Project kick-off: hand rehabilitation exoskeleton glove

A stroke rehabilitation centre needs a powered exoskeleton glove for the right hand. Its patients cannot open the hand. A brain-computer interface detects the wish to open and triggers the glove, on or off. The centre's technicians will fit, adjust and repair it. We expect 30 a year.

**Motion**
- Four fingers go from a loose fist to flat, each fingertip turning at least 125°. Thumb and index finger meet in a pinch.
- Opening force: 10 N at each fingertip, 9 N at the thumb tip.
- Opening torque: 1.0 N m rated and 1.8 peak at each knuckle; 1.1 and 2.6 at the thumb's root.
- Speed: 80°/s at the knuckles, 40°/s at the thumb.
- Closing is gentle, at most 5 N at a fingertip.
- If the supply fails, the opening force is gone within a second.

**Fit**
- Knuckles are 22 mm apart, staggered to the wearer.
- The thumb's position adjusts by at least 20 mm along the forearm.
- Each finger's opening and closing, and the thumb's opening, can be shortened in at least two steps.
- At most 420 g on the arm. Except for supply lines, nothing reaches more than 250 mm behind the index knuckle, so the elbow can rest on the table.

**Loads and duty**
- All four fingers clench in spasm with 30 N each. Any fingertip or the thumb tip may be pushed with 50 N.
- Indoor sessions of 45 minutes, about 200 openings each, against bare skin.

**Supply**
- A separate table unit offers five switched channels, of 24 V or of clean air up to 5 bar. Nothing electrical may sit on the patient.

**Making**
- We are a small prototype shop for plastics and light metal. There is no money for moulds, and one fitter builds every glove.
- Shop cost: at most €2,800 a glove.
- Fasteners are ISO metric, from stock.

The designer's answer:

**What an unwilling hand asks for**

The hard work is opening. Each knuckle needs 1.0 N m at the flat end, where a stiff hand resists most. Closing needs only a few newtons, and the hand must go slack when the supply dies. So each finger needs one strong pull in one direction and a weak return. The structure must also survive a clench of 30 N on every finger and a 50 N push on any tip.

**Pulling without motors on the arm**

Motors must stay on the table, so their pull would come through sheathed cables. At a 14.5 mm lever, a knuckle with its return spring needs about 83 N. With friction of 0.15 and half a turn of sheath that becomes about 130 N at the motor. A geared motor can also hold the hand when power fails.

Air goes slack by venting. A 16 mm cylinder with a 6 mm rod pulls (201 − 28) × 0.5 = 86 N at 5 bar, barely enough, and five at roughly 90 g each would use more than the whole 420 g. I choose braided air muscles: a silicone tube in a polyester sleeve, about 55 g for five with fittings. Springs close the hand. That saves a second set of muscles and valves, which helps the price.

**A short stroke needs a short lever**

A finger's muscle has a 1/2 inch braid, 23.3 mm across if its strands stood square to its axis; vented, they stand at 24° to it. At 4.2 bar its pull is 0.8 × 0.42 × π/4 × 23.3² × (3 cos² 24° − 1), about 215 N at full length. With the hand shut it is about 211 N, since the muscle is made 0.5 mm longer than that needs. Shortened by 15% the braid pulls about 113 N, and 98 N is left after about 15 N for stretching the tube.

Pulling on the tall horn of the finger's lever, at 40 mm radius, would take about 50 mm, or 36% of such a muscle. At 37% the braid's pull is nil. A pin at 15.5 mm radius takes 19 mm. Its effective lever grows from 8.5 mm shut to 14.5 mm open, as the muscle weakens. Open, the knuckle gets 98 N × 14.5 mm = 1.42 N m. The spring takes 29 N × 7.4 mm = 0.21, which leaves 1.2 N m before friction.

**Bending three joints from one pull**

A plain lever with a fixed cup would turn the fingertip by the knuckle's 80°, not 125°. So each finger is a six-bar linkage on the back of the hand. An arch and a guide link carry a middle link, and a rod from the guide link's crank turns the cup. On the index finger the cup turns about 141°. Arch and guide link are 6 mm longer for the middle finger and 8 mm shorter for the little one.

Near flat, the rod comes close to its dead centre. A toe on the middle link therefore stops the cup just past open, so that a push cannot fold the fingertip backward.

**Four fingers in 22 mm lanes**

The links lie in layers. At the middle joints about 2.6 mm stays free between the screw heads of two fingers. The muscles swell to about 16 mm and fit too. Joints run on 5 mm aluminium sleeves and 3 mm dowels. The knuckle's sleeve runs in a fork 13.4 mm long with 0.4 mm end play, which keeps the linkage upright. These slow, small swings need no rolling bearings.

**Keeping the pull out of the back plate**

The muscle runs about 21 mm above the aluminium back plate at its anchor. Alone, a 22 mm strip of the 2 mm plate would bend with 211 × 21 / 14.7 = 300 MPa, above its 276 MPa yield. A thicker plate costs mass. Instead a 7 × 6.3 mm aluminium tube under each muscle takes the thrust and the plate becomes the tie. At 420 N the tube has 420 / 7.3 = 57 MPa, and even the longest, 127 mm, buckles only near 1,700 N.

**A thumb that can be placed**

One hinge swings the thumb 40°, shut as far as the plane in which the index finger bends, for the pinch. A second powered axis would carry the thumb across the palm, but there are only five channels.

Its 3/8 inch muscle at 3.5 bar pulls 95 N on a 30 mm lever when shut and 38 N on 40 mm when open. Open, 1.52 N m less 0.39 for the spring leaves 1.13. At the cap, 100 mm out, that is 11 N before friction. A sleeve in an arc slot, 16.6 mm from the pivot, stops the lever. A thumb torque of 4.7 N m puts 283 N on it, or 9 MPa on the 6 mm plate. The plate slides 21 mm on two M4 bolts, and a box bridge carries it over the wrist.

**Stops the technician can move**

One screw in the arch's horn stops the opening 0, 8, 20 or 34° early. Another stops the closing 17, 34 or 51° early. The thumb's post has two further holes, 12° and 26° short of open. The fingers' stops are plain screws in tapped holes; the post is bolted through the thumb plate.

**What thirty gloves can pay for**

A mould for 120 cups a year is out of reach. Flat links, levers and ears are milled from 5 mm polycarbonate, guide links from 4 mm and the thumb plate from 6 mm. It takes threads and knocks where acrylic cracks, at under half of aluminium's density. Flat outlines need only one side's work.

Cups, cap, thumb block and clamp are filament-printed in ABS. Brackets, anchors, middle links, rods, bridge, carrier and spring drum are nylon powder prints, since their forks and pockets need no supports. Pivot holes are reamed afterwards. The back plate is laser-cut, with holes to suit the wearer's knuckles. Muscle fittings and sleeves are turned. Braid, silicone tube, wrap, coupling and ISO hardware are bought.

**Ends that hold air and pull**

The silicone is stretched over an 8 mm barb and whipped with thread. Behind that seal, a rolled bead locks the bare braid in the plug's groove, so no pull passes through rubber. Five 3 mm air tubes run to one keyed coupling. A shorter cord takes any tug. The tubes cross no moving joint except the thumb's adjusting slot.

**Building and repair**

Muscles are leak-tested before crimping. Each finger is built and swung free on the bench, then fixed to the plate by four screws from the skin's side. It comes off the same way, though the index finger needs the bridge removed first. The bridge, with its own pad, and the thumb follow, then the back plate's pad, the wrap and the coupling. The thumb's muscle is replaced together with its block and clamp.

**Check against the brief**

- Fingertip turn: met on all four fingers, 140 to 143°.
- Pinch: met along the whole thumb slot. With slots of 25 mm the thumb could sit 4 mm further back, where it would meet the finger 3 mm behind its cup. Both are therefore 4 mm shorter at their front ends, which leaves 25 − 4 = 21 mm of adjustment.
- Opening force and torque, rated and peak: to be tested, since friction decides. Estimates when open are 11 N at a fingertip, and 1.1 N m at both knuckle and thumb. The thumb's 1.13 leaves only 0.03 N m for friction, which must be worked out; if it takes more, the thumb needs more than 3.5 bar or a weaker return spring.
- Speed, and release within a second: to be tested with the table unit.
- Closing force: to be tested, estimated at 2 to 4 N.
- Knuckle pitch and stagger: met, 22 mm apart, with the plate's holes placed to the wearer's stagger.
- Thumb adjustment: met, 21 mm. Shortened settings: met, three at each end for fingers and two for the thumb.
- Mass: missed. The estimate is about 480 g; thick plates buy stiffness. 60 g must go before release, first through windows in the polycarbonate plates, whose saving and loss of stiffness have to be worked out. Would the centre accept what then remains above 420 g?
- Reach behind the index knuckle: met, 219 mm.
- Clench of 30 N: to be tested. The plate's strips are estimated at 250 MPa against 276, the thinnest margin of strength here. That is against yield only: fatigue from repeated spasms, with the notches at the screw holes, has yet to be worked out. If it governs, the strips must become wider or thicker.
- Push of 50 N: to be tested. A closing stop's nose of 4 mm might see 43 MPa against 48, and if it broke, the finger would be forced past its set limit. The nose is therefore 5 mm thick, which brings it to about 43 × 4 / 5 = 34 MPa.
- Sessions on bare skin and muscle life: to be tested. Foam and plate windows serve comfort.
- Nothing electrical on the patient: met, only air reaches the glove.
- Supply: met, five channels at 4.2 bar at most, of the 5 offered.
- ISO fasteners: met for the screws, M3 and M4. The tapped pivot sleeves are turned in the shop.
- No moulds: met.
- Cost: not costed. Parts and the fitter's hours have to be priced against €2,800 before release. Spring return, flat sheet links and shared muscle fittings serve it.

Two limits remain. The thumb cannot reach the other fingers. Cutting the air lets the springs close the hand to its set stop; it does not freeze it.

The model does not yet have the weight-saving windows in the polycarbonate plates.

design.py (build123d, millimetres) builds the pieces and their assembly, and ends with product, the parts list, where each made piece names the folder of its shop programs. Part 1 of 3:

FILE: design.py
"""Right-hand rehabilitation exoskeleton: five air muscles open four fingers and the thumb, and springs close them.

X runs toward the elbow, Y from the palm to the back of the hand, Z from the little finger to the thumb.
An outline is a list of hubs (circles) and rounded corners, counterclockwise."""
import cmath
import functools
import itertools
import math

from build123d import *


# ---- stock and fits
SHEET, PLATE, GUIDE_T = 5, 6, 4          # bronze polycarbonate: links, thumb plate, guide links
SHEET_SCATTER = 0.15                     # the sheet is picked to this, either way; every fork and sleeve leaves more
M3, M3_FIT, M3_FREE, M3_CORE = 3, 3.2, 3.4, 2.5
M3_PITCH, M3_NUT_AF, M3_NUT_H, M3_SUNK = 0.5, 5.5, 2.4, 6.3
M4, M4_FREE, M4_AF, M4_NUT_H, M4_HEAD_H = 4, 4.5, 7, 3.2, 2.8
INSERT_D, INSERT_L, BOSS_D = 4, 4, 8     # brass inserts in printed pieces; the sheet is tapped. Every screw has a dry locking patch
WASHER_T, WIDE_WASHER_T, THRUST_T = 0.5, 0.8, 1
END_PLAY, POCKET_PLAY, EDGE, LEAD = 0.2, 0.3, 0.3, 0.5
PIN_D, PIN_TIGHT, PIN_SNUG, PIN_HOLE, PIN_HUB_R = 3, 2.95, 2.98, 3.05, 4  # dowels: tight in a printed fork, snug in sheet and metal, free in a tongue
SLEEVE_D, SLEEVE_TIGHT, SLEEVE_HOLE = 5, 4.97, 5.05                       # pivot sleeves
SLEEVE_AF, SLEEVE_HEAD, SLEEVE_THREAD = 7, 1.2, 9
CUP_SLEEVE_L, CUP_SLEEVE_EDGE = 14.8, 0.15                                # it reaches 2.2 into the cup's upper cheek, and the screw's cone seats in its end
CLAMP_PIN_D, CLAMP_PIN_TIGHT, CLAMP_PIN_HOLE = 4, 3.95, 4.02
REAMED = PIN_SNUG, PIN_HOLE, CLAMP_PIN_HOLE, SLEEVE_TIGHT, SLEEVE_HOLE
FORK = SHEET + 2 * POCKET_PLAY

# ---- fingers: index, middle, ring, little
KNUCKLE_AT, FINGER_PITCH = (-40, 68, 85), 22
FINGER_SHIFT = (0, -5.5, 2.5, 12)        # along the arm; the back plate is cut to suit the wearer's knuckles
FINGER_BEND = (-2, 3, 7.5, 16.5)          # of each arch, from the index finger's
LONG, SHORT, EXTRA_ANGLE = 6, -8, 160    # arch and guide link come in three lengths
FINGER_EXTRA = (0, LONG, 0, SHORT)
KNUCKLE_OPEN, KNUCKLE_SHUT = -15, 65
# One finger, about its knuckle pivot: a six-bar. Arch and guide link carry the middle link, and a rod from the guide link's crank turns the cup
# 141 degrees in the knuckle's 80, so that all three joints of the wearer's finger bend.
MIDDLE_PIN, CUP_PIN, CUP_TURN = (-59, 21), (-60.5, -44), 33
GUIDE_ROOT, GUIDE_TIP, ROD_CRANK, ROD_HORN = (-4.5, -22), (-61.5, -4.5), (-77, 0), (-70, -40)
ARCH_SCREW, ARCH_DOWEL, DOWEL_DEPTH = (-37, 33.5), (-48, 27), 3.5
PEAK_HOLE = (-32.5, 42.5)
PULL_R, PULL_ANGLE = 15.5, 76                                             # the muscle's pin: its lever is shortest where the muscle is strongest
TAIL_R, TAIL_ANGLE, SPRING_POST = 13, 225, (73, -13.5)                      # the tail takes the spring, and stops the fist on the bracket's wall
# The horn's screw stops the opening on the bracket's comb
HORN_HOLES, HORN_TIP, COMB_STEP = ((13.5, 34), (20, 35), (8, 27.5), (14.5, 24.5)), ((19.5, 35), 6.5), 20
# The fist screw stops the closing on the bracket's nose, a step sooner in each further hole. Put through the horn's third hole into the comb, it parks the finger open
FIST_R, FIST_ANGLE, FIST_STEP, FIST_SETTINGS, NOSE_T = 19, 117, 17, 4, 5
RAMP_X, RAMP_ANGLE = -2, 18                                               # the nose bears a clenching finger: it deepens to the hub, and a ramp blends it into the comb
KNUCKLE_HUB_R, HUB_R, GUIDE_HUB_R, CUP_ARM_ANGLE, ROD_W, ROD_BOW = 5, 4.5, 6, 110, 6, 1.2
# Layers, from the finger's middle plane; 2.6 stays free between the screw heads of two fingers
LOW, REACH_Z, MIDDLE_Z, SPRING_Z = -8.5, 3.2, 0, 9.2
ARCH_Z = REACH_Z - SHEET
MUSCLE_Z = ARCH_Z + SHEET / 2
GUIDE_Z = ARCH_Z - 2 * POCKET_PLAY - GUIDE_T
GUIDE_FORK = GUIDE_Z - POCKET_PLAY, ARCH_Z - POCKET_PLAY
ROD_Z, ROD_TOP, ROOT_TOP = (-6.1, -2.6), -0.3, 1.5
LINK_HUB, LINK_TOP = 9.8, REACH_Z - WASHER_T - END_PLAY                   # the middle link's bearing
KNUCKLE_HUB = -7.1, 6.3                                                   # the bracket's fork bears the knuckle's sleeve over this length
WALL_X, BRACKET_TOP, COMB_T, COMB_RIM, WEB_T = 8.2, 5, 2.7, 24.5, 2.5
BRACKET_SCREWS, INSERT_DEPTH = (14.5, 34), 5
# A strut under each muscle, in its plane, bears its pull from anchor to bracket, on a washer in each socket; the back plate is the tie below it.
# The lines of muscle, strut and plate meet about 150 behind the anchor, so the pull itself hardly bends the plate; the strut takes up to 420 N
STRUT_D, STRUT_BORE, STRUT_EDGE, STRUT_SEAT, SOCKET_D = 7, 6.3, 0.1, 5, 9.4
STRUT_FROM, STRUT_TO = (18, -10.5), (-15.5, -9.6)
SADDLE_CUT, EYE_L = 1.5, 9                                                # the spring's peg rides on the strut
# Cup: a bevelled band round the fingertip, about its pin
CUP_H = 17
CUP_RIM = [(-8, -25.3), (-16, -25.5), (-24, -24.8), (-29, -21.5), (-31, -16.3), (-29, -10.8), (-24, -7.6), (-16, -7.2), (-8, -7.2)]
CUP_RIDGE = [(-7, -26.8, 4), (-15, -28.8, 0.3), (-25, -28.8, -0.7), (-32, -23.7, -0.5), (-35, -16.3, 0), (-32, -9.3, 0), (-25, -6, 0), (-16, -5.5, 0), (-7, -5.5, 0)]
CUP_FOOT = [(-6.5, -25), (-15, -25.5), (-22.5, -24.8), (-27.5, -21.5), (-29.5, -16.3), (-27.5, -10.8), (-22.5, -7.6), (-15, -7.2), (-6.5, -7.2)]
CUP_NAIL_SIDE, CUP_LAND, CUP_HUB_R = -9.3, 1.5, 5.5
CUP_ROOM = (-27, -23), (-31.5, -24), (-28.3, -23)                         # its nose and pad side at foot, ridge and rim; it leaves a wall of 2 or more
# Just past the flat hand the floor of the cup's fork meets a toe on the middle link, so that no push bends the fingertip back over the rod's dead centre
CUP_FORK_FLOOR, CUP_STOP, TOE_X, TOE_T, TOE_ROOT = -6, -29, (-9, -4), 2.5, 3

# ---- air muscles: a soft silicone tube in a polyester braid, on two plugs. A finger's has tube 7 x 8 in 1/2 inch braid, the thumb's 6 x 7 in 3/8 inch
# At a braid angle a it is D90 sin a across and pulls 0.8 p pi/4 D90^2 (3 cos^2 a - 1), less what the tube takes to stretch (open: 15 N, the thumb's 9).
# A finger's pulls 211 N shut and 98 N open, 15% shorter; less spring and friction, that gives the knuckle 1.4 N m shut, 1.8 at most and 1.1 open.
# The thumb's pulls 95 N shut and 38 N open, 16% shorter, on a lever that grows from 30 to 40: 2.6 and 1.1 N m. At 1.5 bar it still opens all the way,
# with 10 N at the cap at most. Ratings and payloads are for opening; springs close the hand gently.
FINGER_BAR, KNUCKLE_RATED, KNUCKLE_PEAK = 4.2, 1, 1.8
THUMB_BAR, THUMB_RATED, THUMB_PEAK, THUMB_PROOF = 3.5, 1.1, 2.6, 4.7
FINGER_BRAID, THUMB_BRAID, MUSCLE_SLACK = (23.3, 24), (17.5, 26), 0.5     # D90, and the braid's angle when vented, at full length
BLADDER_WALL, BRAID_WALL, WEAVE_RISE, WEAVE_PITCH, STRANDS, SWELL_L = 0.35, 0.5, 0.55, 2.5, 9, 14
# The seal: the tube is stretched over the plug's barb up to a shoulder, and whipped into the neck with thread. It is leak-tested so, before the braid goes on
STEM_D, STEM_TIP_D, STEM_NOSE, STEM_LAND, NECK_D, STEM_L = 8, 6.4, 2.5, 0.8, 7.2, 4
THREAD_D, WHIPPING_TURNS = 0.4, 7
# The grip: behind the seal the crimp's rolled bead, narrower than the plug's lands, locks the bare braid in the plug's groove, metal on metal
PLUG_D, PLUG_BORE, GROOVE_D, GROOVE_AT, GROOVE_W = 8.7, 5.2, 7, 7.5, 5
OPEN_D, CRIMP_D, BEAD_D, CRIMP_L = 10.4, PLUG_D + 2 * BRAID_WALL, GROOVE_D + 2 * BRAID_WALL, 11.5
BEAD_INSIDE, BEAD_OUTSIDE = (3.4, 4.4), (2.4, 3.8)                        # its width at crest and foot
TUFT_L, SHORT_TUFT_L, TUFT_D = 16, 3, 13
COLLAR_AF, COLLAR_HEX, COLLAR_STEP_D, COLLAR_STEP, COLLAR_D = 14, 4.5, 13.6, 1.3, 12
COLLAR_HEAD, COLLAR_LEAD = COLLAR_STEP + COLLAR_HEX, 0.3
COLLAR_BEVEL = COLLAR_STEP_D, 16.4, 0.7                                   # from and to which diameter, and how deep
COLLAR_L = CRIMP_L + COLLAR_HEAD
PLUG_END = 1                                                              # a plug ends so far inside its collar's head
SPIGOT_D, SPIGOT_L, BARB_D, BARB_TIP_D, BARB_L, BARB_LAND = 2.4, 6, 2.8, 2, 2, 0.3   # for tube 3 x 2, which is pushed on before crimping
AIR_BORE, PLUG_BORE_L, CLEVIS_BORE_L = 1.2, 9.5, 11
TUBE_D, TETHER_D = 3, 2.5
CLEVIS_D, CLEVIS_W, CLEVIS_BEVEL = 11, 5.5, 1                             # narrow, to pass close by the knuckle
CLEVIS_NOSE, CLEVIS_ROOT, CLEVIS_FLANGE, CLEVIS_BACK = 3.5, 17.5, 19, 20  # from its pin
FERRULE_D = 12
BLOCK_AF, BLOCK_BORE, BLOCK_LEAD = 16, 12.3, 0.3
LOCK_AT, LOCK_TOP, LOCK_L = CRIMP_L - GROOVE_AT, 10.3, 5                  # a screw in the crimp's bead keeps each collar in its block
ANCHOR_AT, ANCHOR_SHIFT, ANCHOR_TURN, ANCHOR_L, ANCHOR_W = (116, 60.5), (0, 0, *FINGER_SHIFT[2:]), -7.5, 13, 13
ANCHOR_SCREWS, ANCHOR_HEEL = (-27, -18), -13

# ---- closing springs
# A finger's is of music wire, drawn between its hooks. At 1.18 N/mm it pulls 10 N shut and 29 N open: 0.12 to 0.26 N m at the knuckle, 2 to 4 N at the finger's pad.
# Open, its hooks are bent with 970 MPa, 44% of the wire's strength, and its coils twisted with 520 MPa, 23%.
SPRING_D, SPRING_WIRE, SPRING_COILS, HOOK_REACH = 6.5, 1, 52, 3.6
SPRING_FREE = round((SPRING_COILS + 1) * SPRING_WIRE + 2 * HOOK_REACH, 1)   # from pin to pin
HOOK_GAP, HOOK_NUT, PEG_D, PEG_HEAD = 2, (5, 5), 4.2, (6.5, 1.2)
# The thumb's is a stainless torsion spring, shut in a drum on the pivot: 4.7 N mm a degree, 0.2 N m shut and 0.39 open.
COIL_D, COIL_WIRE, COIL_PITCH, COIL_TURNS, COIL_PRELOAD = 10, 1.6, 1.7, 7, 66
FIXED_LEG, MOVING_LEG, MOVING_LEG_ANGLE = 21, 10, 110
DRUM_R, DRUM_BORE, DRUM_L, DRUM_LID, MANDREL_D, DRUM_SEAT, DRUM_PEG = 7.5, 12.4, 16.3, 1.5, 7.8, 6.2, (-3, 10)

# ---- thumb, about its pivot, in the plane of its plates
# Shut, its cap stands in the plane of the index finger, whose tip closes on it for a pinch; in the fist it comes to rest on that finger's side.
THUMB_AT, THUMB_OPEN, THUMB_SHUT, LEVER_HUB_R = (18, 0, 93.2), -18, 22, 4.8
PINCH_BEND, FIST_THUMB = -1, 3                                             # where index finger and thumb then meet
LEVER_GAP = PLATE + 2 * (THRUST_T + END_PLAY)
LEVER_FACE = LEVER_GAP / 2 + SHEET
CAP_PIN, STOP_PIN, TRUNNION, STOP_RIM = (-64.5, 20), (-10.3, 13), (-14.5, 37.5), 5
# The cap swivels on its one screw with the thumb's end joint. Bent, it is pulled within 20 degrees of square to its bore, so the thumb stays in it.
# A lug on its far side runs between two jaws of the far lever
CAP_SWING, LUG_ANGLES, LUG_R, JAW_R, NOSE_R = (-3, 37), (180, 210), (5.2, 14), 10, 4.7
FELT_D, FELT_T, CAP_SEAT = 9, 1.5, 3.1                                    # a felt washer, squeezed to 1.1, keeps it where the thumb left it
EAR_SCREWS = ((-34.3, 19.5), (-16.7, 19))
# The spring's post is bolted through the plate. In two other holes both levers meet it: so many degrees short of open, so far up their rear edges
POST_AT, POST_STOPS, POST_D, POST_L, NEAR_POST_L = (15.5, 13.5), ((12, 13.5), (26, 17.5)), 6, 10, 6
TRUNNION_D, TRUNNION_HOLE, TRUNNION_L, BLOCK_X, BLOCK_TILT = 4.5, 5, 3.8, (-13, 4), 5
RIBS, RIB_PITCH, RIB_DEPTH = 7, 1.1, 0.25
SLOT_RISE, SLOT_TRAVEL, SLOT_BOLT, SLOT_PITCH = 4.5, 21, (77, 7), 39
CLAMP_AT, CLAMP_L, CLAMP_W, CLAMP_DROP = (123.5, 32.5), 15.5, 17, 17.5
# The clamp sits without play on the plate's tab, in front of a dowel through both its cheeks
TAB_X, TAB_TOP, CLAMP_PIN, CLAMP_PIN_L, CLAMP_SKIN = (123, 136), 23.8, (131.7, 19.3), 18, 2
THUMB_BOW = [(19, 39.8), (49, 38.5), (84, 34.6)]
CAP_DOME, CAP_TILT, CAP_WALL = (-95, 31), 118.5, 2
CAP_R, CAP_FLARE, CAP_END_R, CAP_L = 10.4, 9, 11.8, 30                    # a dome, and a barrel that flares from it
CAP_MOUTH = [(-99, 2.5), (-88, 11.3), (-79, 12.2), (-68, 10.5)]

# ---- frame
BACK_Y, PAD_T, BRIDGE_PAD_T, DRIVER_D, HEAD_ROOM = (40, 42), 5, 3, 7, (6.5, 2)
# Windows air the skin: from and to which x, at which z, and how wide at each end. The long ones narrow toward the anchors, where the muscles bend the plate,
# and leave it nearly whole behind the brackets, where it bears a hand that clenches on its stops with no help from the struts
WINDOWS = [(-24, -18, 74.7, 13, 13), (9, 32, 74.7, 10, 13), (59, 61, 74.7, 13, 13), (-24, -17, 52.7, 13, 13), (27, 87, 52.7, 15, 12), (-15, -9, 30.7, 13, 13), (27, 97, 30.7, 15, 12)]
TETHER_AT, TETHER_BEND = (98, 52.7), (112, 51, 52.7)
BRIDGE_X, BRIDGE_Y, BRIDGE_Z, BRIDGE_WALL, HEEL_Z, HEEL_T = (41, 103), 12.5, (83, 91), 1.5, 70.5, 4.5
FRONT_HEEL_Z, FRONT_HEEL_T = 66, 6
BRIDGE_SCREWS, UPRIGHT_SEAT = ((46, 74.7), (74, 74.7), (98, 74.7)), 2.5
CARRIER_T, FLANGE_T, BOLT_GRIP, RIB_T, RIB_H = 5, 6, 3, 3.5, 13
UPRIGHT_SCREW, CARRIER_SCREWS, CARRIER_ADJUST, TONGUE_W = (80, 17), ((45.5, 18), (98, 23.5)), 6, 9
FRONT_TONGUE_W, FRONT_TONGUE_T, FRONT_TONGUE_END, REAR_TONGUE_END = 12.5, 10, 34, 42  # the front tongue bears most of the thumb's load, and is bolted through the bridge
COUPLING_AT, COUPLING_D, COUPLING_L, COUPLING_PCD = (260, 44, 10), 18, 18, 7.5
BUNDLE_AT, BUNDLE_DIP, BUNDLE_PCD = (185, 46, 51), 22, 7                  # where the finger tubes meet

# ---- wrap: front edge, rear edge and the bulge between them at each station, from its inner end round to the flap
# Over the thumb's pivot its front edge stands back a little, to let the levers open
WRAP_T, BINDING_D, WRAP_STEPS = 3, 4.6, 70
WRAP = [((30, -15, 72), (70, -14, 70), 0.5), ((28.5, -14, 88), (73.5, -12, 86), 0.5), ((27.5, -14.5, 104), (76, -10.5, 98), 0.5),
        ((27, -14.5, 114), (77.5, -7.5, 107.5), 0.8), ((26, -8.5, 119.3), (78, -2, 111), 1.5), ((24, 8, 119.7), (77.5, 6, 110.5), 2.5),
        ((16, 21, 115.5), (76, 15, 107), 4), ((11, 32, 107), (73, 30, 99.5), 3), ((29, 43, 90), (69, 43, 90), 0),
        ((32, 45.2, 78), (69, 45.2, 78), 0), ((32, 43.8, 50), (69, 43.8, 50), -0.8), ((32, 44, 21), (69, 44, 21), -0.5),
        ((32, 41.5, 9.5), (70, 41.5, 9.5), 0), ((13, 26, 3.7), (70, 24, 3.7), -0.5), ((-8, 6, 3.2), (68.5, 6, 3.2), -1.5),
        ((-12.5, -5, 8), (67.5, -7, 10), -1.5), ((-12, -13, 22), (67, -15, 27), -0.5), ((-7, -18, 35), (69, -19, 46), 0.5),
        ((3, -20, 44), (70.5, -20, 55), 1), ((14, -21, 54), (72.5, -20.5, 63), 1), ((21, -21, 64), (75, -19.5, 72), 1),
        ((25, -20.5, 76), (76, -18.5, 80), 1), ((27, -19.5, 88), (75.5, -17.5, 89), 1), ((31, -19, 99.5), (74, -17, 96), 0.6),
        ((37, -18.5, 106.5), (71, -16.5, 100.5), 0.3), ((43, -18, 110), (66, -16.5, 103.3), 0)]
PATCH_AT, PATCH_SIZE, PATCH_LEAN, PATCH_TURN, STITCH_W = (55, -19.1, 91), (28, 17), (5, -2.5), -23, 1
TAG_AT, TAG_SIZE, TAG_TURN, TAG_T = (61.5, -14.4, 106.5), (12.5, 14.5), -25, 0.4

ALONG_X = Location(Plane((0, 0, 0), x_dir=(0, 0, 1), z_dir=(1, 0, 0)))   # a fitting's Z along X, its X upward
UPRIGHT, FLIP, OUTWARD = Rot(90, 0, 0), Rot(180, 0, 0), Rot(-90, 0, 0)     # a plate's Z toward the palm, downward, toward the back of the hand


# ---- outlines
def hub(at, r):
    """A circle that the outline runs round; hollow if r is negative."""
    return complex(*at), r, 0


def corner(x, y, r=0):
    return complex(x, y), 0, r


def turn(degrees):
    return cmath.exp(1j * math.radians(degrees))


def heading(p):
    return math.degrees(cmath.phase(p))


def xy(p):
    return p.real, p.imag


def beyond(at, angle, along, aside=0):
    """The point so far from at in the direction of angle, and so far to the left of that line."""
    return xy(complex(*at) + complex(along, aside) * turn(angle))


def spot(place, *point):
    return (place * Pos(*point)).position


def outline(items):
    """The face inside the tangents from each hub or corner to the next."""
    runs = []
    for (a, ra, _), (b, rb, _) in zip(items, items[1:] + items[:1]):
        way = (b - a) / abs(b - a) * cmath.exp(1j * math.asin((ra - rb) / abs(b - a)))
        runs.append([a - 1j * way * ra, b - 1j * way * rb, way])
    for (_, _, r), before, after in zip(items, runs[-1:] + runs, runs):
        back = r * math.tan(abs(cmath.phase(after[2] / before[2])) / 2)
        before[1], after[0] = before[1] - back * before[2], after[0] + back * after[2]
    edges = []
    for (a, b, way), (c, _, _) in zip(runs, runs[1:] + runs[:1]):
        edges.append(Edge.make_line(xy(a), xy(b)))
        if abs(c - b) > 1e-6:
            edges.append(Edge.make_tangent_arc(xy(b), xy(way), xy(c)))
    return Face(Wire(edges))


def slot(a, b, width):
    return outline([hub(a, width / 2), hub(b, width / 2)])


def plate(face, holes, thickness=SHEET, slots=(), sunk=(), under=False):
    """A flat piece on Z = 0, with holes (place, diameter), slots and countersunk holes. Lead-ins and countersinks are on top, or under it."""
    side = lambda at: Pos(*at) * FLIP if under else Pos(*at, thickness)
    with BuildPart() as flat:
        extrude(face, amount=thickness, dir=(0, 0, 1))
        for cut in slots:
            extrude(cut, amount=thickness, dir=(0, 0, 1), mode=Mode.SUBTRACT)
        for at, d in holes:
            with Locations(side(at)):
                if d in REAMED:
                    CounterSinkHole(d / 2, d / 2 + EDGE, counter_sink_angle=90)
                else:
                    Hole(d / 2)
        for at in sunk:
            with Locations(side(at)):
                CounterSinkHole(M3_FIT / 2, M3_SUNK / 2, counter_sink_angle=90)
    return flat.part


def turned(profile, angle=360):
    """A piece about Z from its half section (radius, z)."""
    with BuildPart() as piece:
        with BuildSketch(Plane.XZ):
            Polygon(*profile, align=None)
        revolve(axis=Axis.Z, revolution_arc=angle)
    return piece.part


def ring(bore, outside, length, edge=EDGE):
    r, R = bore / 2, outside / 2
    return [(r, 0), (R - edge, 0), (R, edge), (R, length - edge), (R - edge, length), (r, length)]


def fork_mouth(at, r, low, high, way):
    """The lead-in of a fork that opens toward way, and whose cheeks end in hubs of radius r."""
    flare = [(r - LEAD, low), (r + LEAD, low - 2 * LEAD), (r + LEAD, high + 2 * LEAD), (r - LEAD, high)]
    return Pos(*at) * Rot(0, 0, way - 60) * turned(flare, 120)


def pivot_hole(d, *places):
    """A reamed hole from each place against its Z, with a lead-in."""
    return [place * turned([(0, 0), (d / 2 + EDGE, 0), (d / 2, -EDGE), (d / 2, -CUP_H), (0, -CUP_H)]) for place in places]


# ---- the finger's six-bar
PULL_PIN, TAIL_PIN, CUP_HORN = xy(PULL_R * turn(PULL_ANGLE)), xy(TAIL_R * turn(TAIL_ANGLE)), xy((complex(*ROD_HORN) - complex(*CUP_PIN)) * turn(-CUP_TURN))
FIST_HOLES = [xy(FIST_R * turn(FIST_ANGLE + k * FIST_STEP)) for k in range(FIST_SETTINGS)]


def dyad(ends, moved, joint):
    """Two links meet at joint, and their other ends are moved: how each turns."""
    (p, q), (p1, q1) = ends, moved
    a, b, span = abs(joint - p), abs(joint - q), abs(q1 - p1)
    swing = math.copysign(math.acos((a**2 + span**2 - b**2) / (2 * a * span)), ((joint - p) / (q - p)).imag)
    new = p1 + a * (q1 - p1) / span * cmath.exp(1j * swing)
    return (new - p1) / (joint - p), (new - q1) / (joint - q)


def swung(about, angle, to=None):
    """Turns about a point of the XY plane, and takes that point to another."""
    return Pos(*(to or about)) * Rot(0, 0, angle) * Pos(-about[0], -about[1])


class Finger:
    """Where the links of one finger lie, with its arch as drawn or turned by bend."""

    def __init__(self, k, bend=None):
        self.name, self.extra, self.bend = ("index", "middle", "ring", "little")[k], FINGER_EXTRA[k], FINGER_BEND[k] if bend is None else bend
        root = complex(*GUIDE_ROOT)
        pin, tip, crank, horn, cup_pin = (complex(*beyond(at, EXTRA_ANGLE, self.extra)) for at in (MIDDLE_PIN, GUIDE_TIP, ROD_CRANK, ROD_HORN, CUP_PIN))
        new_pin = pin * turn(self.bend)
        middle, guide = dyad((pin, root), (new_pin, root), tip)
        new_cup_pin, new_crank = new_pin + middle * (cup_pin - pin), root + guide * (crank - root)
        cup, rod = dyad((cup_pin, crank), (new_cup_pin, new_crank), horn)
        level = KNUCKLE_AT[2] - k * FINGER_PITCH
        self.base = Pos(KNUCKLE_AT[0] + FINGER_SHIFT[k], KNUCKLE_AT[1], level)
        self.arch = self.base * Rot(0, 0, self.bend)
        self.reach = self.arch * Pos(*beyond((0, 0), EXTRA_ANGLE, self.extra))
        self.guide = self.base * swung(GUIDE_ROOT, heading(guide))
        self.middle = self.base * swung(MIDDLE_PIN, heading(middle), xy(new_pin))
        self.rod = self.base * swung(ROD_CRANK, heading(rod), xy(new_crank))
        self.cup = self.base * Pos(*xy(new_cup_pin)) * Rot(0, 0, CUP_TURN + heading(cup))
        self.anchor = Pos(ANCHOR_AT[0] + ANCHOR_SHIFT[k], ANCHOR_AT[1], level + MUSCLE_Z)
        self.collar = self.anchor * Rot(0, 0, ANCHOR_TURN) * ALONG_X
        pull_pin = spot(self.arch, *PULL_PIN, MUSCLE_Z)
        way = spot(self.collar, 0, 0, -CRIMP_L) - pull_pin
        pull, self.muscle_span = heading(complex(way.X, way.Y)), way.length - CLEVIS_BACK - CRIMP_L
        self.clevis = Pos(pull_pin) * Rot(0, 0, pull) * ALONG_X
        front, rear = spot(self.base, *STRUT_FROM, MUSCLE_Z), spot(self.anchor, *STRUT_TO)
        self.strut, self.strut_span = Location(Plane(front, x_dir=(0, 0, 1), z_dir=rear - front)), (rear - front).length
        self.hooks = spot(self.arch, *TAIL_PIN, SPRING_Z), spot(self.base, *SPRING_POST, SPRING_Z)
        self.angles = {"knuckle": self.bend, "second joint": heading(middle) - self.bend, "guide": heading(guide), "rod": heading(rod / guide),
                       "cup": heading(cup / middle), "swivel": pull - self.bend}


FINGERS = [Finger(k) for k in range(4)]
SOLE = BACK_Y[1] - KNUCKLE_AT[1]


def arch_face(extra=0):
    out = lambda *at: beyond(at, EXTRA_ANGLE, extra)
    return outline([hub(TAIL_PIN, PIN_HUB_R), hub((0, 0), KNUCKLE_HUB_R + LEAD), corner(9.5, 13, 8), corner(18, 21, 20), hub(*HORN_TIP), corner(3, 34, 20), corner(-8, 21, 3),
                    corner(*out(-32.5, 50.5), 5), corner(*out(-45, 36), 20), corner(*out(-53.5, 30), 3), corner(*out(-50.5, 18), 2), corner(-30, out(-30, 27.5)[1], 12),
                    corner(-20.5, 13, 6), hub(FIST_HOLES[-1], PIN_HUB_R), corner(-7.5, -1, 3)])


def arch_plate(extra):
    out = lambda at: beyond(at, EXTRA_ANGLE, extra)
    tapped = [(at, M3) for at in (TAIL_PIN, out(ARCH_SCREW), *HORN_HOLES, *FIST_HOLES)]
    return plate(arch_face(extra), [((0, 0), SLEEVE_TIGHT), (PULL_PIN, PIN_HOLE), (out(ARCH_DOWEL), PIN_SNUG), (out(PEAK_HOLE), M3_FIT), *tapped], under=True)


def make_arch():
    return arch_plate(0)


def make_long_arch():
    return arch_plate(LONG)


def make_short_arch():
    return arch_plate(SHORT)


def make_reach_link():
    face = outline([hub((-66, 12.5), HUB_R), corner(-56, 15, 10), corner(-47, 22.5, 20), hub(ARCH_SCREW, 7), corner(-65, 29.5, 12)])
    with BuildPart() as link:
        add(plate(face, [(MIDDLE_PIN, M3_FIT), (ARCH_SCREW, M3_FIT)]))
        with Locations(Pos(*ARCH_DOWEL) * FLIP):
            CounterSinkHole(PIN_SNUG / 2, PIN_SNUG / 2 + EDGE, DOWEL_DEPTH, 90)
    return link.part


def make_middle_link():
    # A long hub, a fork for the guide link, and an arm to the cup, bowed forward to clear the bent finger, with the toe that stops the cup
    down = heading(complex(*GUIDE_TIP) - complex(*MIDDLE_PIN))
    arm = lambda along, aside: beyond(CUP_PIN, CUP_ARM_ANGLE, along, aside)
    web = lambda along, aside: corner(*beyond(MIDDLE_PIN, down, along, aside))
    floor = lambda along, up=0: beyond(CUP_PIN, CUP_TURN + CUP_STOP, along, CUP_FORK_FLOOR + up)
    toe = corner(*arm(TOE_ROOT, HUB_R), 8), corner(*floor(TOE_X[0], TOE_T), 2), corner(*floor(TOE_X[0]), 1), corner(*floor(TOE_X[1]), 3)
    with BuildPart() as link:
        for face, low, top in ((outline([hub(MIDDLE_PIN, HUB_R), web(7, -2.5), web(14, -2.5), web(14, 2.5), web(7, 2.5)]), LINK_TOP - LINK_HUB, LINK_TOP),
                               (outline([hub(GUIDE_TIP, PIN_HUB_R), web(8, 2.5), web(8, -2.5)]), LOW, GUIDE_FORK[0]),
                               (outline([hub(MIDDLE_PIN, HUB_R - 1), hub(GUIDE_TIP, GUIDE_HUB_R - 1)]), GUIDE_FORK[1], LINK_TOP),
                               (outline([hub(CUP_PIN, HUB_R), corner(*arm(17, -3.5), 20), hub(GUIDE_TIP, GUIDE_HUB_R - 1), corner(*arm(20, 4), 25), *toe]), MIDDLE_Z, MIDDLE_Z + SHEET)):
            extrude(Pos(0, 0, low) * face, amount=top - low)
        add(fork_mouth(GUIDE_TIP, PIN_HUB_R, GUIDE_FORK[0], GUIDE_FORK[0] + LEAD, down), mode=Mode.SUBTRACT)
        add(pivot_hole(SLEEVE_HOLE, Pos(*MIDDLE_PIN, LINK_TOP - LINK_HUB) * FLIP, Pos(*CUP_PIN, MIDDLE_Z) * FLIP), mode=Mode.SUBTRACT)
        add(pivot_hole(PIN_TIGHT, Pos(*GUIDE_TIP, MIDDLE_Z + SHEET)), mode=Mode.SUBTRACT)
    return link.part


def guide_plate(extra):
    # Straight, and widest at the middle link's pin, which its crank overhangs
    tip, crank = (beyond(at, EXTRA_ANGLE, extra) for at in (GUIDE_TIP, ROD_CRANK))
    face = outline([hub(GUIDE_ROOT, PIN_HUB_R - LEAD), hub(tip, GUIDE_HUB_R), hub(crank, PIN_HUB_R - LEAD), hub(tip, GUIDE_HUB_R)])
    return plate(face, [(at, PIN_HOLE) for at in (GUIDE_ROOT, tip, crank)], GUIDE_T)


def make_guide_link():
    return guide_plate(0)


def make_long_guide_link():
    return guide_plate(LONG)


def make_short_guide_link():
    return guide_plate(SHORT)


def make_cup_rod():
    # Forked over the guide link's crank; its tongue is bowed to pass the cup's sleeve in the fist
    line = complex(*ROD_HORN) - complex(*ROD_CRANK)
    down, r = heading(line), PIN_HUB_R - LEAD
    at = lambda along, aside, radius=0: corner(*beyond(ROD_CRANK, down, along, aside), radius)
    with BuildPart() as rod:
        tongue = outline([at(12, -ROD_W / 2), at(abs(line) - 8, -ROD_BOW - ROD_W / 2, 15), hub(ROD_HORN, r), at(abs(line) - 6, ROD_W / 2 - ROD_BOW, 5), at(12, ROD_W / 2)])
        extrude(Pos(0, 0, ROD_Z[0]) * tongue, amount=ROD_Z[1] - ROD_Z[0])
        extrude(Pos(0, 0, LOW) * outline([hub(ROD_CRANK, r), at(14, -r, 1), at(14, r, 1)]), amount=ROD_TOP - LOW)
        extrude(Pos(0, 0, GUIDE_FORK[0]) * outline([at(-5, -5), at(7, -5), at(12.5, 5), at(-5, 5)]), amount=GUIDE_FORK[1] - GUIDE_FORK[0], mode=Mode.SUBTRACT)
        add(fork_mouth(ROD_CRANK, r, *GUIDE_FORK, down + 180), mode=Mode.SUBTRACT)
        add([*pivot_hole(PIN_TIGHT, Pos(*ROD_CRANK, ROD_TOP)), *pivot_hole(PIN_HOLE, Pos(*ROD_HORN, ROD_Z[1]))], mode=Mode.SUBTRACT)
    return rod.part


def make_finger_cup():
    def band(points, z=0):
        points = [Vector(*p) + Vector(0, 0, z) for p in points]
        return Wire([Edge.make_spline(points, parameters=list(range(len(points)))), Edge.make_line(points[-1], points[0])])

    def level(nose, pad_side):
        r = (CUP_NAIL_SIDE - pad_side) / 2
        return slot((nose + r, pad_side + r), (10, pad_side + r), 2 * r)

    (foot, ridge, rim), half, under_link = CUP_ROOM, CUP_H / 2, MIDDLE_Z - POCKET_PLAY
    room = [Pos(0, 0, z) * level(*sizes) for sizes, z in ((foot, -half), (foot, CUP_LAND - half), (ridge, 0), (rim, half - CUP_LAND), (rim, half))]
    with BuildPart() as cup:
        add(Solid.make_loft([band(CUP_FOOT, -CUP_H / 2), band(CUP_RIDGE), band(CUP_RIM, CUP_H / 2)], ruled=True))
        tail = outline([corner(-17, CUP_NAIL_SIDE), corner(4, CUP_NAIL_SIDE, 1.5), hub((0, 0), CUP_HUB_R), corner(-17, -7.6)])
        extrude(tail, amount=CUP_H / 2, both=True)
        horn = outline([hub((0, 0), CUP_HUB_R - LEAD), hub(CUP_HORN, PIN_HUB_R), corner(-8, -2)])  # for the rod
        extrude(Pos(0, 0, LOW) * horn, amount=under_link - LOW)
        loft(room, ruled=True, mode=Mode.SUBTRACT)
        link_fork = outline([corner(-11, CUP_FORK_FLOOR, 2), corner(0, CUP_FORK_FLOOR, 5), corner(8, -10.5), corner(14, 14), corner(-11, 14)])
        extrude(Pos(0, 0, under_link) * link_fork, amount=FORK, mode=Mode.SUBTRACT)
        rod_fork = outline([corner(-12, 5.5), corner(-6, 4.8), corner(8, -2.5), corner(8, 20), corner(-12, 20)])
        extrude(Pos(0, 0, ROD_Z[0] - POCKET_PLAY) * rod_fork, amount=ROD_Z[1] - ROD_Z[0] + 2 * POCKET_PLAY, mode=Mode.SUBTRACT)
        add([fork_mouth((0, 0), CUP_HUB_R, under_link + FORK - LEAD, under_link + FORK, 55), fork_mouth(CUP_HORN, PIN_HUB_R, ROD_Z[0] - POCKET_PLAY, ROD_Z[1] + POCKET_PLAY, 110)], mode=Mode.SUBTRACT)
        add(pivot_hole(PIN_TIGHT, Pos(*CUP_HORN, under_link)), mode=Mode.SUBTRACT)
        with Locations((0, 0, CUP_H / 2)):
            CounterSinkHole(SLEEVE_HOLE / 2, M3_SUNK / 2, counter_sink_angle=90)
        add(pivot_hole(SLEEVE_HOLE, Pos(0, 0, LOW + SLEEVE_HEAD) * FLIP), mode=Mode.SUBTRACT)
        with BuildSketch(Plane.XY.offset(LOW)):
            RegularPolygon((SLEEVE_AF + POCKET_PLAY) / 2, 6, major_radius=False)
        extrude(amount=SLEEVE_HEAD, mode=Mode.SUBTRACT)
    return cup.part


def make_knuckle_bracket():
    # A post with the forks for arch and guide link and the strut's socket, the spring's peg, the comb for the horn's screw and the nose for the fist screw
    socket, (front, rear), under_arch = FINGERS[0].base.inverse() * FINGERS[0].strut, BRACKET_SCREWS, GUIDE_FORK[1]
    (floor, level), peg = STRUT_FROM, math.dist(SPRING_POST, STRUT_FROM)

    def flank(hole, bend, along, way=-1):
        """A point of the face that a screw in that hole meets at that bend."""
        at = complex(*hole) * turn(bend)
        return corner(*beyond(xy(at), heading(at), along, way * M3 / 2))

    outer, inner, fist = (HORN_HOLES[0], KNUCKLE_OPEN), (HORN_HOLES[2], KNUCKLE_OPEN + COMB_STEP), (FIST_HOLES[0], KNUCKLE_SHUT)
    teeth, park = [flank(*outer, 6), flank(*outer, -2.5), corner(15.5, 29.5, 8), flank(*inner, 3.5), flank(*inner, -4)], xy(complex(*HORN_HOLES[2]) * turn(KNUCKLE_OPEN))
    comb = outline([hub((0, 0), KNUCKLE_HUB_R + 1), corner(2.5, -8.5), corner(2.5, SOLE + 5), corner(WALL_X, SOLE), corner(floor - 1, level), corner(19.5, 0, 30), corner(29.5, 29.5, 2), *teeth])
    rim = comb & outline([corner(0, COMB_RIM), corner(8, COMB_RIM), hub(park, PIN_HUB_R), corner(23, COMB_RIM), corner(40, COMB_RIM), corner(40, 40), corner(0, 40)])
    nose = outline([hub((0, 0), KNUCKLE_HUB_R), flank(*fist, -2, 1), flank(*fist, 2, 1), corner(-20.5, -5.3, 1), corner(-14, -8.5, 6), corner(2.5, -8.5, 5), corner(2.5, SOLE + 5), corner(WALL_X, SOLE), corner(WALL_X, 0)])
    cheek = outline([hub((0, 0), KNUCKLE_HUB_R), corner(WALL_X, -5), corner(14, -5), corner(13, 0, 3)])
    post = outline([corner(WALL_X, SOLE), corner(12, SOLE), corner(floor - 1, level - 4), corner(floor - 1, level + 4), corner(13, 0), corner(WALL_X, 0)])
    root = outline([hub(GUIDE_ROOT, PIN_HUB_R), corner(WALL_X, SOLE), corner(WALL_X, SOLE + 8.5)])
    side = outline([hub(GUIDE_ROOT, PIN_HUB_R), corner(WALL_X, SOLE), corner(WALL_X, -5), corner(2.5, -5), corner(2.5, -15, 5)])
    web = outline([corner(front, SOLE), corner(rear, SOLE), corner(rear, SOLE + INSERT_DEPTH), corner(floor + STRUT_SEAT, level - 4.5), corner(front, level - 4)])
    with BuildPart() as saddle:  # a tube, cut away between the socket and the peg's eye
        add(make_tube(0, SOCKET_D, -2, peg + EYE_L / 2))
        with Locations((SADDLE_CUT, 0, STRUT_SEAT + LEAD)):
            Box(SOCKET_D, 2 * SOCKET_D, peg - EYE_L / 2 - STRUT_SEAT - LEAD, align=(Align.MAX, Align.CENTER, Align.MIN), mode=Mode.SUBTRACT)
    with BuildPart() as ramp:
        extrude(Pos(0, 0, LOW) * nose, amount=COMB_T)
        split(bisect_by=Plane(Pos(RAMP_X, 0, LOW) * Rot(0, RAMP_ANGLE, 0)))
    with BuildPart() as bracket:
        for face, low, top in ((comb, LOW, LOW + COMB_T), (rim, LOW, under_arch - POCKET_PLAY), (nose, under_arch - NOSE_T, under_arch), (cheek, LOW, under_arch),
                               (cheek, REACH_Z + POCKET_PLAY, KNUCKLE_HUB[1]), (post, LOW, BRACKET_TOP), (side, LOW, GUIDE_FORK[0]), (root, under_arch, ROOT_TOP),
                               (web, MUSCLE_Z - WEB_T / 2, MUSCLE_Z + WEB_T / 2)):
            extrude(Pos(0, 0, low) * face, amount=top - low)
        hook = SPRING_Z - HOOK_GAP / 2
        add(Pos(*SPRING_POST) * turned([(0, MUSCLE_Z), (PEG_HEAD[0] / 2, MUSCLE_Z), (PEG_HEAD[0] / 2, hook), (PEG_D / 2, hook), (PEG_D / 2, hook + HOOK_GAP),
                                        (PEG_HEAD[0] / 2, hook + HOOK_GAP), (PEG_HEAD[0] / 2, hook + HOOK_GAP + PEG_HEAD[1]), (0, hook + HOOK_GAP + PEG_HEAD[1])]))
        feet = [Pos(x, SOLE, MUSCLE_Z) * OUTWARD for x in (front, rear)]
        add([ramp.part, socket * saddle.part, *[foot * make_tube(0, BOSS_D, 0, INSERT_DEPTH + 1) for foot in feet]])
        add([strut_socket(socket, peg + EYE_L), *[foot * make_tube(0, INSERT_D, 0, INSERT_DEPTH) for foot in feet]], mode=Mode.SUBTRACT)
        extrude(Pos(0, 0, under_arch) * Rot(0, 0, KNUCKLE_SHUT) * arch_face(), amount=FORK, mode=Mode.SUBTRACT)
        add([fork_mouth((0, 0), KNUCKLE_HUB_R, under_arch + FORK - LEAD, under_arch + FORK, 150), fork_mouth(GUIDE_ROOT, PIN_HUB_R, *GUIDE_FORK, 180)], mode=Mode.SUBTRACT)
        add([*pivot_hole(SLEEVE_HOLE, Pos(0, 0, KNUCKLE_HUB[0]) * FLIP), *pivot_hole(PIN_TIGHT, Pos(*GUIDE_ROOT, ROOT_TOP)), make_tube(0, SLEEVE_AF + 1.6, LOW, KNUCKLE_HUB[0]),
             *pivot_hole(M3_FREE, Pos(*park, under_arch - POCKET_PLAY))], mode=Mode.SUBTRACT)
    return bracket.part


def strut_socket(floor, reach=4 * STRUT_SEAT):
    r, free = (STRUT_D + END_PLAY) / 2, (STRUT_D + LEAD) / 2
    return floor * turned([(0, 0), (r, 0), (r, STRUT_SEAT - LEAD), (free, STRUT_SEAT), (free, reach), (0, reach)])


STRUT_L, LONG_STRUT_L = (math.floor(10 * f.strut_span) / 10 - 2 * WASHER_T for f in FINGERS[:2])


def make_strut():
    return turned(ring(STRUT_BORE, STRUT_D, STRUT_L, STRUT_EDGE))


def make_long_strut():
    return turned(ring(STRUT_BORE, STRUT_D, LONG_STRUT_L, STRUT_EDGE))


LINK_SLEEVE_L, FORK_SLEEVE_L = LINK_HUB + 2 * END_PLAY, KNUCKLE_HUB[1] - KNUCKLE_HUB[0] + 2 * END_PLAY
CUP_SLEEVE_MOUTH = M3_SUNK - 2 * (CUP_H - SLEEVE_HEAD - CUP_SLEEVE_L)


def sleeve(length, edge=EDGE, mouth=M3):
    """A barrel on Z = 0 with a hexagonal head under it, tapped from its free end, and countersunk there to mouth."""
    r, R = M3 / 2, SLEEVE_D / 2
    cone = [(mouth / 2, length)] if mouth > M3 else []
    with BuildPart() as piece:
        add(turned([(M3_CORE / 2, 0), (R, 0), (R, length - edge), (R - edge, length), *cone, (r, length + r - mouth / 2), (r, length - SLEEVE_THREAD), (M3_CORE / 2, length - SLEEVE_THREAD)]))
        with BuildSketch():
            RegularPolygon(SLEEVE_AF / 2, 6, major_radius=False)
            Circle(M3_CORE / 2, mode=Mode.SUBTRACT)
        extrude(amount=-SLEEVE_HEAD)
    return piece.part


def make_link_sleeve():
    return sleeve(LINK_SLEEVE_L)


def make_fork_sleeve():
    return sleeve(FORK_SLEEVE_L)


def make_cup_sleeve():
    return sleeve(CUP_SLEEVE_L, CUP_SLEEVE_EDGE, CUP_SLEEVE_MOUTH)


def make_thumb_sleeve():
    return turned(ring(M3_FIT, SLEEVE_D, LEVER_GAP))


# ---- thumb
THUMB = Pos(*THUMB_AT) * UPRIGHT
SLOT_WAY = turn(SLOT_RISE)
SLOT_BOLTS = (SLOT_BOLT, xy(complex(*SLOT_BOLT) - SLOT_PITCH * SLOT_WAY))
POSTS = [POST_AT, *[xy(complex(LEVER_HUB_R + POST_D / 2, up) * turn(THUMB_OPEN + short)) for short, up in POST_STOPS]]
BLOCK = Pos(spot(THUMB, *TRUNNION)) * Rot(0, -BLOCK_TILT, 0)
CLAMP = Pos(spot(THUMB, *CLAMP_AT))
BLOCK_COLLAR = BLOCK * Pos(BLOCK_X[0], 0, 0) * ALONG_X * FLIP
CLAMP_COLLAR = CLAMP * Pos(CLAMP_L, 0, 0) * ALONG_X


def lever_face(*nose):
    return outline([hub((0, 0), LEVER_HUB_R), corner(LEVER_HUB_R, 22.8, 5), corner(-17, 22.7, 30), corner(-27, 21.3, 25), corner(-52, 25.5, 60), *nose, corner(-24, 10.5, 70)])


def make_near_lever():
    return plate(lever_face(hub(CAP_PIN, NOSE_R)), [(STOP_PIN, M3_FIT), (CAP_PIN, M3_FIT), *[(at, M3) for at in ((0, 0), *EAR_SCREWS)]])


def make_far_lever():
    (back, bent), at = (lug + swing for lug, swing in zip(LUG_ANGLES, CAP_SWING)), lambda angle, r, radius=0: corner(*beyond(CAP_PIN, angle, r), radius)
    jaws = (at(back - 26, JAW_R, 3), at(back, JAW_R, LEAD), at(back, NOSE_R - LEAD, 1.6), at((back + bent) / 2, NOSE_R, 2), at(bent, NOSE_R - LEAD, 1.6), at(bent, JAW_R, LEAD),
            at(bent + 30, JAW_R, 4), corner(-55, 14.2, 8))
    return plate(lever_face(*jaws), [*[(at, M3_FIT) for at in ((0, 0), DRUM_PEG)], *[(at, M3) for at in (STOP_PIN, CAP_PIN, *EAR_SCREWS)]])


def ear(under):
    face = outline([hub(EAR_SCREWS[0], HUB_R), hub((-25.5, 21.3), -4.2), hub(EAR_SCREWS[1], HUB_R), hub((-4.5, 28), -9), hub(TRUNNION, 4.7), corner(-33, 33, 25)])
    return plate(face, [(TRUNNION, TRUNNION_HOLE)], sunk=EAR_SCREWS, under=under)


def make_near_ear():
    return ear(False)


def make_far_ear():
    return ear(True)

def make_thumb_plate():
    stop, slot_w = lambda angle, out=1: xy(complex(*STOP_PIN) * turn(angle) * out), SLEEVE_D + 2 * END_PLAY
    middle, rim = (THUMB_OPEN + THUMB_SHUT) / 2, slot_w / 2 + STOP_RIM
    face = outline([hub((0, 0), 6.5), corner(42, -6.5, 10), corner(51, -15.4, 8), corner(95, -7, 200), corner(131.5, 6, 9), corner(TAB_X[1], 17.5, 4), corner(TAB_X[1], TAB_TOP, 1),
                    corner(TAB_X[0], TAB_TOP, 1), corner(116, 18.6, 14), corner(26, 11.7, 8), corner(13, 22.3, 12), hub(stop(THUMB_OPEN), rim),
                    corner(*stop(middle, 1.5), 16), hub(stop(THUMB_SHUT), rim - 1.5)])
    with BuildSketch() as stop_slot:  # its ends stop the lever
        SlotArc(Edge.make_three_point_arc(stop(THUMB_OPEN + 0.5), stop(middle), stop(THUMB_SHUT - 0.5)), slot_w)
    slots = [slot(xy(complex(*at) + 0.2 * SLOT_WAY), xy(complex(*at) + (SLOT_TRAVEL - 0.2) * SLOT_WAY), M4_FREE) for at in SLOT_BOLTS]
    return plate(face, [((0, 0), SLEEVE_HOLE), (CLAMP_PIN, CLAMP_PIN_HOLE), *[(at, M3_FIT) for at in POSTS]], PLATE, [stop_slot.sketch, *slots])


def make_thumb_cap():
    axis = Plane((*CAP_DOME, 0), x_dir=(*xy(turn(CAP_TILT - 90)), 0), z_dir=(0, 0, 1))

    def thimble(wall):
        with BuildSketch(axis) as half:
            with BuildLine():
                dome = CenterArc((0, 0), CAP_R - wall, 90, CAP_FLARE - 90)
                side = TangentArc(dome @ 1, (CAP_END_R - wall, -CAP_L), tangent=dome % 1)
                Polyline(side @ 1, (0, -CAP_L), dome @ 0)
            make_face()
        return Solid.revolve(half.sketch.face(), 360, Axis(axis.origin, axis.y_dir))

    with BuildPart() as cap:
        add(thimble(0))
        tail = outline([corner(-75, 11), corner(-70.5, 9.5), hub(CAP_PIN, NOSE_R), corner(-81, 28, 7), corner(-85.5, 33), corner(-86, 28)])  # it blends into the barrel
        extrude(tail, amount=LEVER_GAP / 2 - END_PLAY, both=True)
        lug = [beyond(CAP_PIN, LUG_ANGLES[side], LUG_R[out]) for side, out in ((0, 0), (0, 1), (1, 1), (1, 0))]
        extrude(outline([corner(*at) for at in lug]), amount=LEVER_FACE - 1, dir=(0, 0, -1))
        add(thimble(CAP_WALL), mode=Mode.SUBTRACT)
        with BuildSketch():
            with BuildLine():
                Spline(*CAP_MOUTH)
                Polyline(CAP_MOUTH[-1], (CAP_MOUTH[-1][0], -10), (CAP_MOUTH[0][0], -10), CAP_MOUTH[0])
            make_face()
        extrude(amount=15, both=True, mode=Mode.SUBTRACT)
        add([Pos(*CAP_PIN) * make_tube(0, FELT_D + 2 * POCKET_PLAY, CAP_SEAT, LEVER_FACE), *pivot_hole(SLEEVE_HOLE, Pos(*CAP_PIN, CAP_SEAT))], mode=Mode.SUBTRACT)
    return cap.part


def hex_block(start, end):
    """A hexagonal prism along X, corner up."""
    with BuildPart() as block:
        with BuildSketch(Plane.YZ.offset(start)):
            RegularPolygon(BLOCK_AF / 2, 6, major_radius=False, rotation=30)
        extrude(amount=end - start)
        chamfer(block.edges().group_by(Axis.X)[-1], LEAD)
    return block.part


def collar_seat(place):
    """The bore behind a collar's shoulder, with its lead-in."""
    r = BLOCK_BORE / 2
    return place * turned([(0, 0), (r + BLOCK_LEAD, 0), (r, -BLOCK_LEAD), (r, -2 * COLLAR_L), (0, -2 * COLLAR_L)])


def lock(place):
    """The boss and the insert's hole of a lock screw that stands along the Z of place."""
    return [Solid.make_cylinder(d / 2, LOCK_TOP, Plane(place)) for d in (BOSS_D, INSERT_D)]


BLOCK_LOCK = Pos(BLOCK_X[0] + LOCK_AT, 0, 0) * FLIP
CLAMP_LOCK = Pos(CLAMP_L - LOCK_AT, 0, 0) * OUTWARD
ANCHOR_LOCK = Rot(0, 0, ANCHOR_TURN) * Pos(-LOCK_AT, 0, 0) * UPRIGHT


def make_thumb_block():
    boss, hole = lock(BLOCK_LOCK)
    with BuildPart() as block:
        add(hex_block(*BLOCK_X))
        for d, reach in ((7.5, LEVER_FACE - POCKET_PLAY), (TRUNNION_D, LEVER_FACE + TRUNNION_L)):
            Cylinder(d / 2, 2 * reach, rotation=(90, 0, 0))
        chamfer([e for k in (0, -1) for e in block.edges().group_by(Axis.Y)[k]], 0.4)
        with BuildSketch(Plane.YZ):  # fine ribs along the two upper faces
            with PolarLocations(BLOCK_AF / 2, 2, start_angle=60, angular_range=120):
                with GridLocations(0, RIB_PITCH, 1, RIBS):
                    RegularPolygon(RIB_DEPTH, 4)
        extrude(amount=-BLOCK_X[0], both=True, mode=Mode.SUBTRACT)
        add(boss)
        add([collar_seat(Pos(BLOCK_X[0], 0, 0) * ALONG_X * FLIP), hole], mode=Mode.SUBTRACT)
    return block.part


def make_thumb_clamp():
    local = lambda x, y: (x - CLAMP_AT[0], y - CLAMP_AT[1])
    boss, hole = lock(CLAMP_LOCK)
    with BuildPart() as clamp:
        with BuildSketch(Plane.YZ):
            Circle(CLAMP_W / 2)
            Rectangle(CLAMP_W, CLAMP_DROP, align=(Align.CENTER, Align.MAX))
        extrude(amount=CLAMP_L)
        with BuildSketch(Plane.XZ):
            Polygon((0, -8), (0, -CLAMP_DROP), (4, -CLAMP_DROP), align=None)
            Polygon((CLAMP_L, -9), (CLAMP_L - 1, -CLAMP_DROP), (CLAMP_L, -CLAMP_DROP), align=None)
        extrude(amount=CLAMP_W, both=True, mode=Mode.SUBTRACT)
        fillet([edge for edge in clamp.edges() if edge.geom_type == GeomType.CIRCLE or edge.bounding_box().size.Z > 1], LEAD)
        with BuildSketch(Plane.XZ):  # the socket for the thumb plate's tab
            with Locations(local(TAB_X[1] + END_PLAY, TAB_TOP)):
                Rectangle(CLAMP_L, CLAMP_DROP, align=(Align.MAX, Align.MAX))
        extrude(amount=PLATE / 2 + END_PLAY, both=True, mode=Mode.SUBTRACT)
        x, z = local(*CLAMP_PIN)
        with Locations(Pos(x, CLAMP_W / 2, z) * OUTWARD):
            CounterSinkHole(CLAMP_PIN_TIGHT / 2, CLAMP_PIN_TIGHT / 2 + EDGE, CLAMP_W - CLAMP_SKIN, 90)
        add(boss)
        add([collar_seat(Pos(CLAMP_L, 0, 0) * ALONG_X), hole], mode=Mode.SUBTRACT)
    return clamp.part


# ---- frame
def foot_screws(finger):
    """Where the screws of a finger's bracket and anchor pass the back plate: x, z. They go in from the skin's side, so each finger comes off whole."""
    places = [spot(finger.base, x, 0, MUSCLE_Z) for x in BRACKET_SCREWS] + [spot(finger.anchor, x, 0, 0) for x in ANCHOR_SCREWS]
    return [(p.X, p.Z) for p in places]


FOOT_SCREWS = [at for f in FINGERS for at in foot_screws(f)]


def windows():
    return [outline([hub((x0, z), w0 / 2), hub((x1, z), w1 / 2)]) for x0, x1, z, w0, w1 in WINDOWS]


def make_back_plate():
    # Lies on the back of hand and forearm, waisted under the wrap, and stepped behind the knuckles
    face = outline([corner(-21.5, 11, 4), corner(-8, 11, 5), corner(-2, 14.7, 5), corner(114, 14.7, 4), corner(114, 24, 4), corner(105, 33, 6), corner(103, 91, 3), corner(77, 91, 4),
                    corner(71, 86, 4), corner(26, 86, 20), corner(-2, 91, 20), corner(-33.5, 91, 4), corner(-33.5, 75, 4), corner(-39, 69, 4), corner(-39, 54, 4),
                    corner(-31, 48, 4), corner(-31, 32, 4), corner(-21.5, 25, 4)])
    return plate(face, [(at, M3_FIT) for at in (*FOOT_SCREWS, *BRIDGE_SCREWS, TETHER_AT)], BACK_Y[1] - BACK_Y[0], windows())


def make_pad():
    # Foam between the back plate and the skin; the screws' heads and the tether's knot lie deep in its holes
    face = outline([corner(-22.5, 10, 5), corner(-8, 10, 5), corner(-2, 13, 5), corner(115.5, 13, 5), corner(115.5, 24.5, 4), corner(106.5, 33.5, 4), corner(104, 70, 2), corner(56, 70, 2),
                    corner(52.5, 65.5, 1), corner(40.5, 65.5, 1), corner(40.5, 85, 4), corner(27, 85, 6), corner(-2, 92, 20), corner(-34.5, 92, 5), corner(-34.5, 75.5, 4), corner(-40, 69.5, 4), corner(-40, 53.5, 4), corner(-32, 47.5, 4),
                    corner(-32, 31.5, 4), corner(-22.5, 24.5, 4)])
    holes = [at for at in (*FOOT_SCREWS, TETHER_AT) if face.is_inside(at)]
    return plate(face, [(at, DRIVER_D) for at in holes], PAD_T, [window for window in windows() if face.is_inside(window.center())])


def make_bridge_pad():
    # Foam between the bridge and the wrist
    (front, rear), back = BRIDGE_X, BACK_Y[0] - FRONT_HEEL_T - HEEL_T - 1
    return plate(outline([corner(front, BRIDGE_Y, 2), corner(rear, BRIDGE_Y, 2), corner(rear, back, 2), corner(front, back, 2)]), [], BRIDGE_PAD_T)


def make_muscle_anchor():
    sole, seat = BACK_Y[1] - ANCHOR_AT[1], FINGERS[0].anchor.inverse() * FINGERS[0].strut * Pos(0, 0, FINGERS[0].strut_span) * FLIP
    toe, (floor, level), top = ANCHOR_SCREWS[0] - BOSS_D / 2, STRUT_TO, sole + INSERT_L + LEAD
    mouth, roof, (boss, hole) = floor - STRUT_SEAT + EDGE, level + SOCKET_D / 2, lock(ANCHOR_LOCK)
    with BuildPart() as anchor:
        # The neck is solid behind the strut's socket, and runs back under the whole block on each side of the lock screw
        neck = outline([corner(toe, sole), corner(ANCHOR_HEEL, sole), corner(-2, -7.5), corner(-1.5, -3.5), corner(-12, -2), corner(floor, roof, 2), corner(mouth, roof, 1),
                        corner(mouth, top, 1), corner(toe, top, 2)])
        extrude(neck, amount=ANCHOR_W / 2, both=True)
        with BuildSketch(Plane.XZ):  # it narrows along the socket to the toe
            Polygon((0, 0), (0, ANCHOR_W / 2), (floor, ANCHOR_W / 2), (mouth, SOCKET_D / 2), (toe, BOSS_D / 2 - LEAD), (toe, 0), align=None)
            mirror(about=Plane.XZ)
        extrude(amount=-sole, mode=Mode.INTERSECT)
        add(ANCHOR_LOCK * make_tube(0, HEAD_ROOM[0], LOCK_TOP, 2 * LOCK_TOP), mode=Mode.SUBTRACT)
        add(Rot(0, 0, ANCHOR_TURN) * hex_block(-ANCHOR_L, 0))
        with Locations(*[Pos(x, sole) * UPRIGHT for x in ANCHOR_SCREWS]):
            Hole(INSERT_D / 2, top - sole)
        add(boss)
        add([collar_seat(Rot(0, 0, ANCHOR_TURN) * ALONG_X), hole, strut_socket(seat)], mode=Mode.SUBTRACT)
    return anchor.part


def make_bridge():
    # A box that reaches from the back plate over the wrist and bears the thumb's twist; three heels spread it over the plate
    (front, rear), (low, top), back, wall = BRIDGE_X, BRIDGE_Z, BACK_Y[0], BRIDGE_WALL
    with BuildPart() as bridge:
        with BuildSketch(Plane.XZ.offset(-back)):
            with Locations(((front + rear) / 2, (low + top) / 2)):
                Rectangle(rear - front, top - low)
        extrude(amount=back - BRIDGE_Y)
        with BuildSketch(Plane.XZ.offset(wall - back)):
            with Locations(((front + rear) / 2, (low + top) / 2)):
                RectangleRounded(rear - front - 2 * wall, top - low - 2 * wall, 1)
        extrude(amount=back - BRIDGE_Y, mode=Mode.SUBTRACT)
        heel = outline([corner(back, HEEL_Z), corner(back, top), corner(back - 2 * HEEL_T, top), corner(back - 2 * HEEL_T, low), corner(back - HEEL_T, low - HEEL_T, 4), corner(back - HEEL_T, HEEL_Z, 1)])
        for x, _ in BRIDGE_SCREWS[1:]:
            extrude(Plane.YZ.offset(x) * heel, amount=BOSS_D / 2 + 1, both=True)
        knee = outline([corner(back, FRONT_HEEL_Z), corner(back, top), corner(BRIDGE_Y, top), corner(BRIDGE_Y, low), corner(back - FRONT_HEEL_T - 1, low, HEEL_T),
                        corner(back - FRONT_HEEL_T, HEEL_Z + 1, 3), corner(back - 2, FRONT_HEEL_Z, 1)])  # solid under the carrier's front tongue
        extrude(Plane.YZ.offset(front) * knee, amount=CARRIER_SCREWS[0][0] + FRONT_TONGUE_W / 2 - front)
        with BuildSketch(Plane.XY.offset(low)):
            with Locations(UPRIGHT_SCREW, *CARRIER_SCREWS):
                Circle(BOSS_D / 2 + EDGE)
            with Locations((UPRIGHT_SCREW[0], (BRIDGE_Y + back) / 2)):
                Rectangle(wall, back - BRIDGE_Y)
        extrude(amount=top - low)
        heads = foot_screws(FINGERS[0])[2:]  # two pockets for the heads of the index anchor's screws
        with BuildSketch(Plane.XZ.offset(-back)):
            with Locations(*heads):
                RectangleRounded(HEAD_ROOM[0] + 2 * wall, HEAD_ROOM[0] + 2 * wall, 1)
        extrude(amount=HEAD_ROOM[1] + wall)
        with Locations(*[Pos(x, back, z) * OUTWARD for x, z in heads]):
            Hole(HEAD_ROOM[0] / 2, HEAD_ROOM[1])
        with Locations(*[Pos(*at, low) * FLIP for at in (UPRIGHT_SCREW, CARRIER_SCREWS[0])]):
            CounterBoreHole(M3_FIT / 2, M3, UPRIGHT_SEAT)
        with Locations((*CARRIER_SCREWS[1], top), *[Pos(x, back, z) * OUTWARD for x, z in BRIDGE_SCREWS]):
            Hole(INSERT_D / 2, INSERT_DEPTH)
    return bridge.part
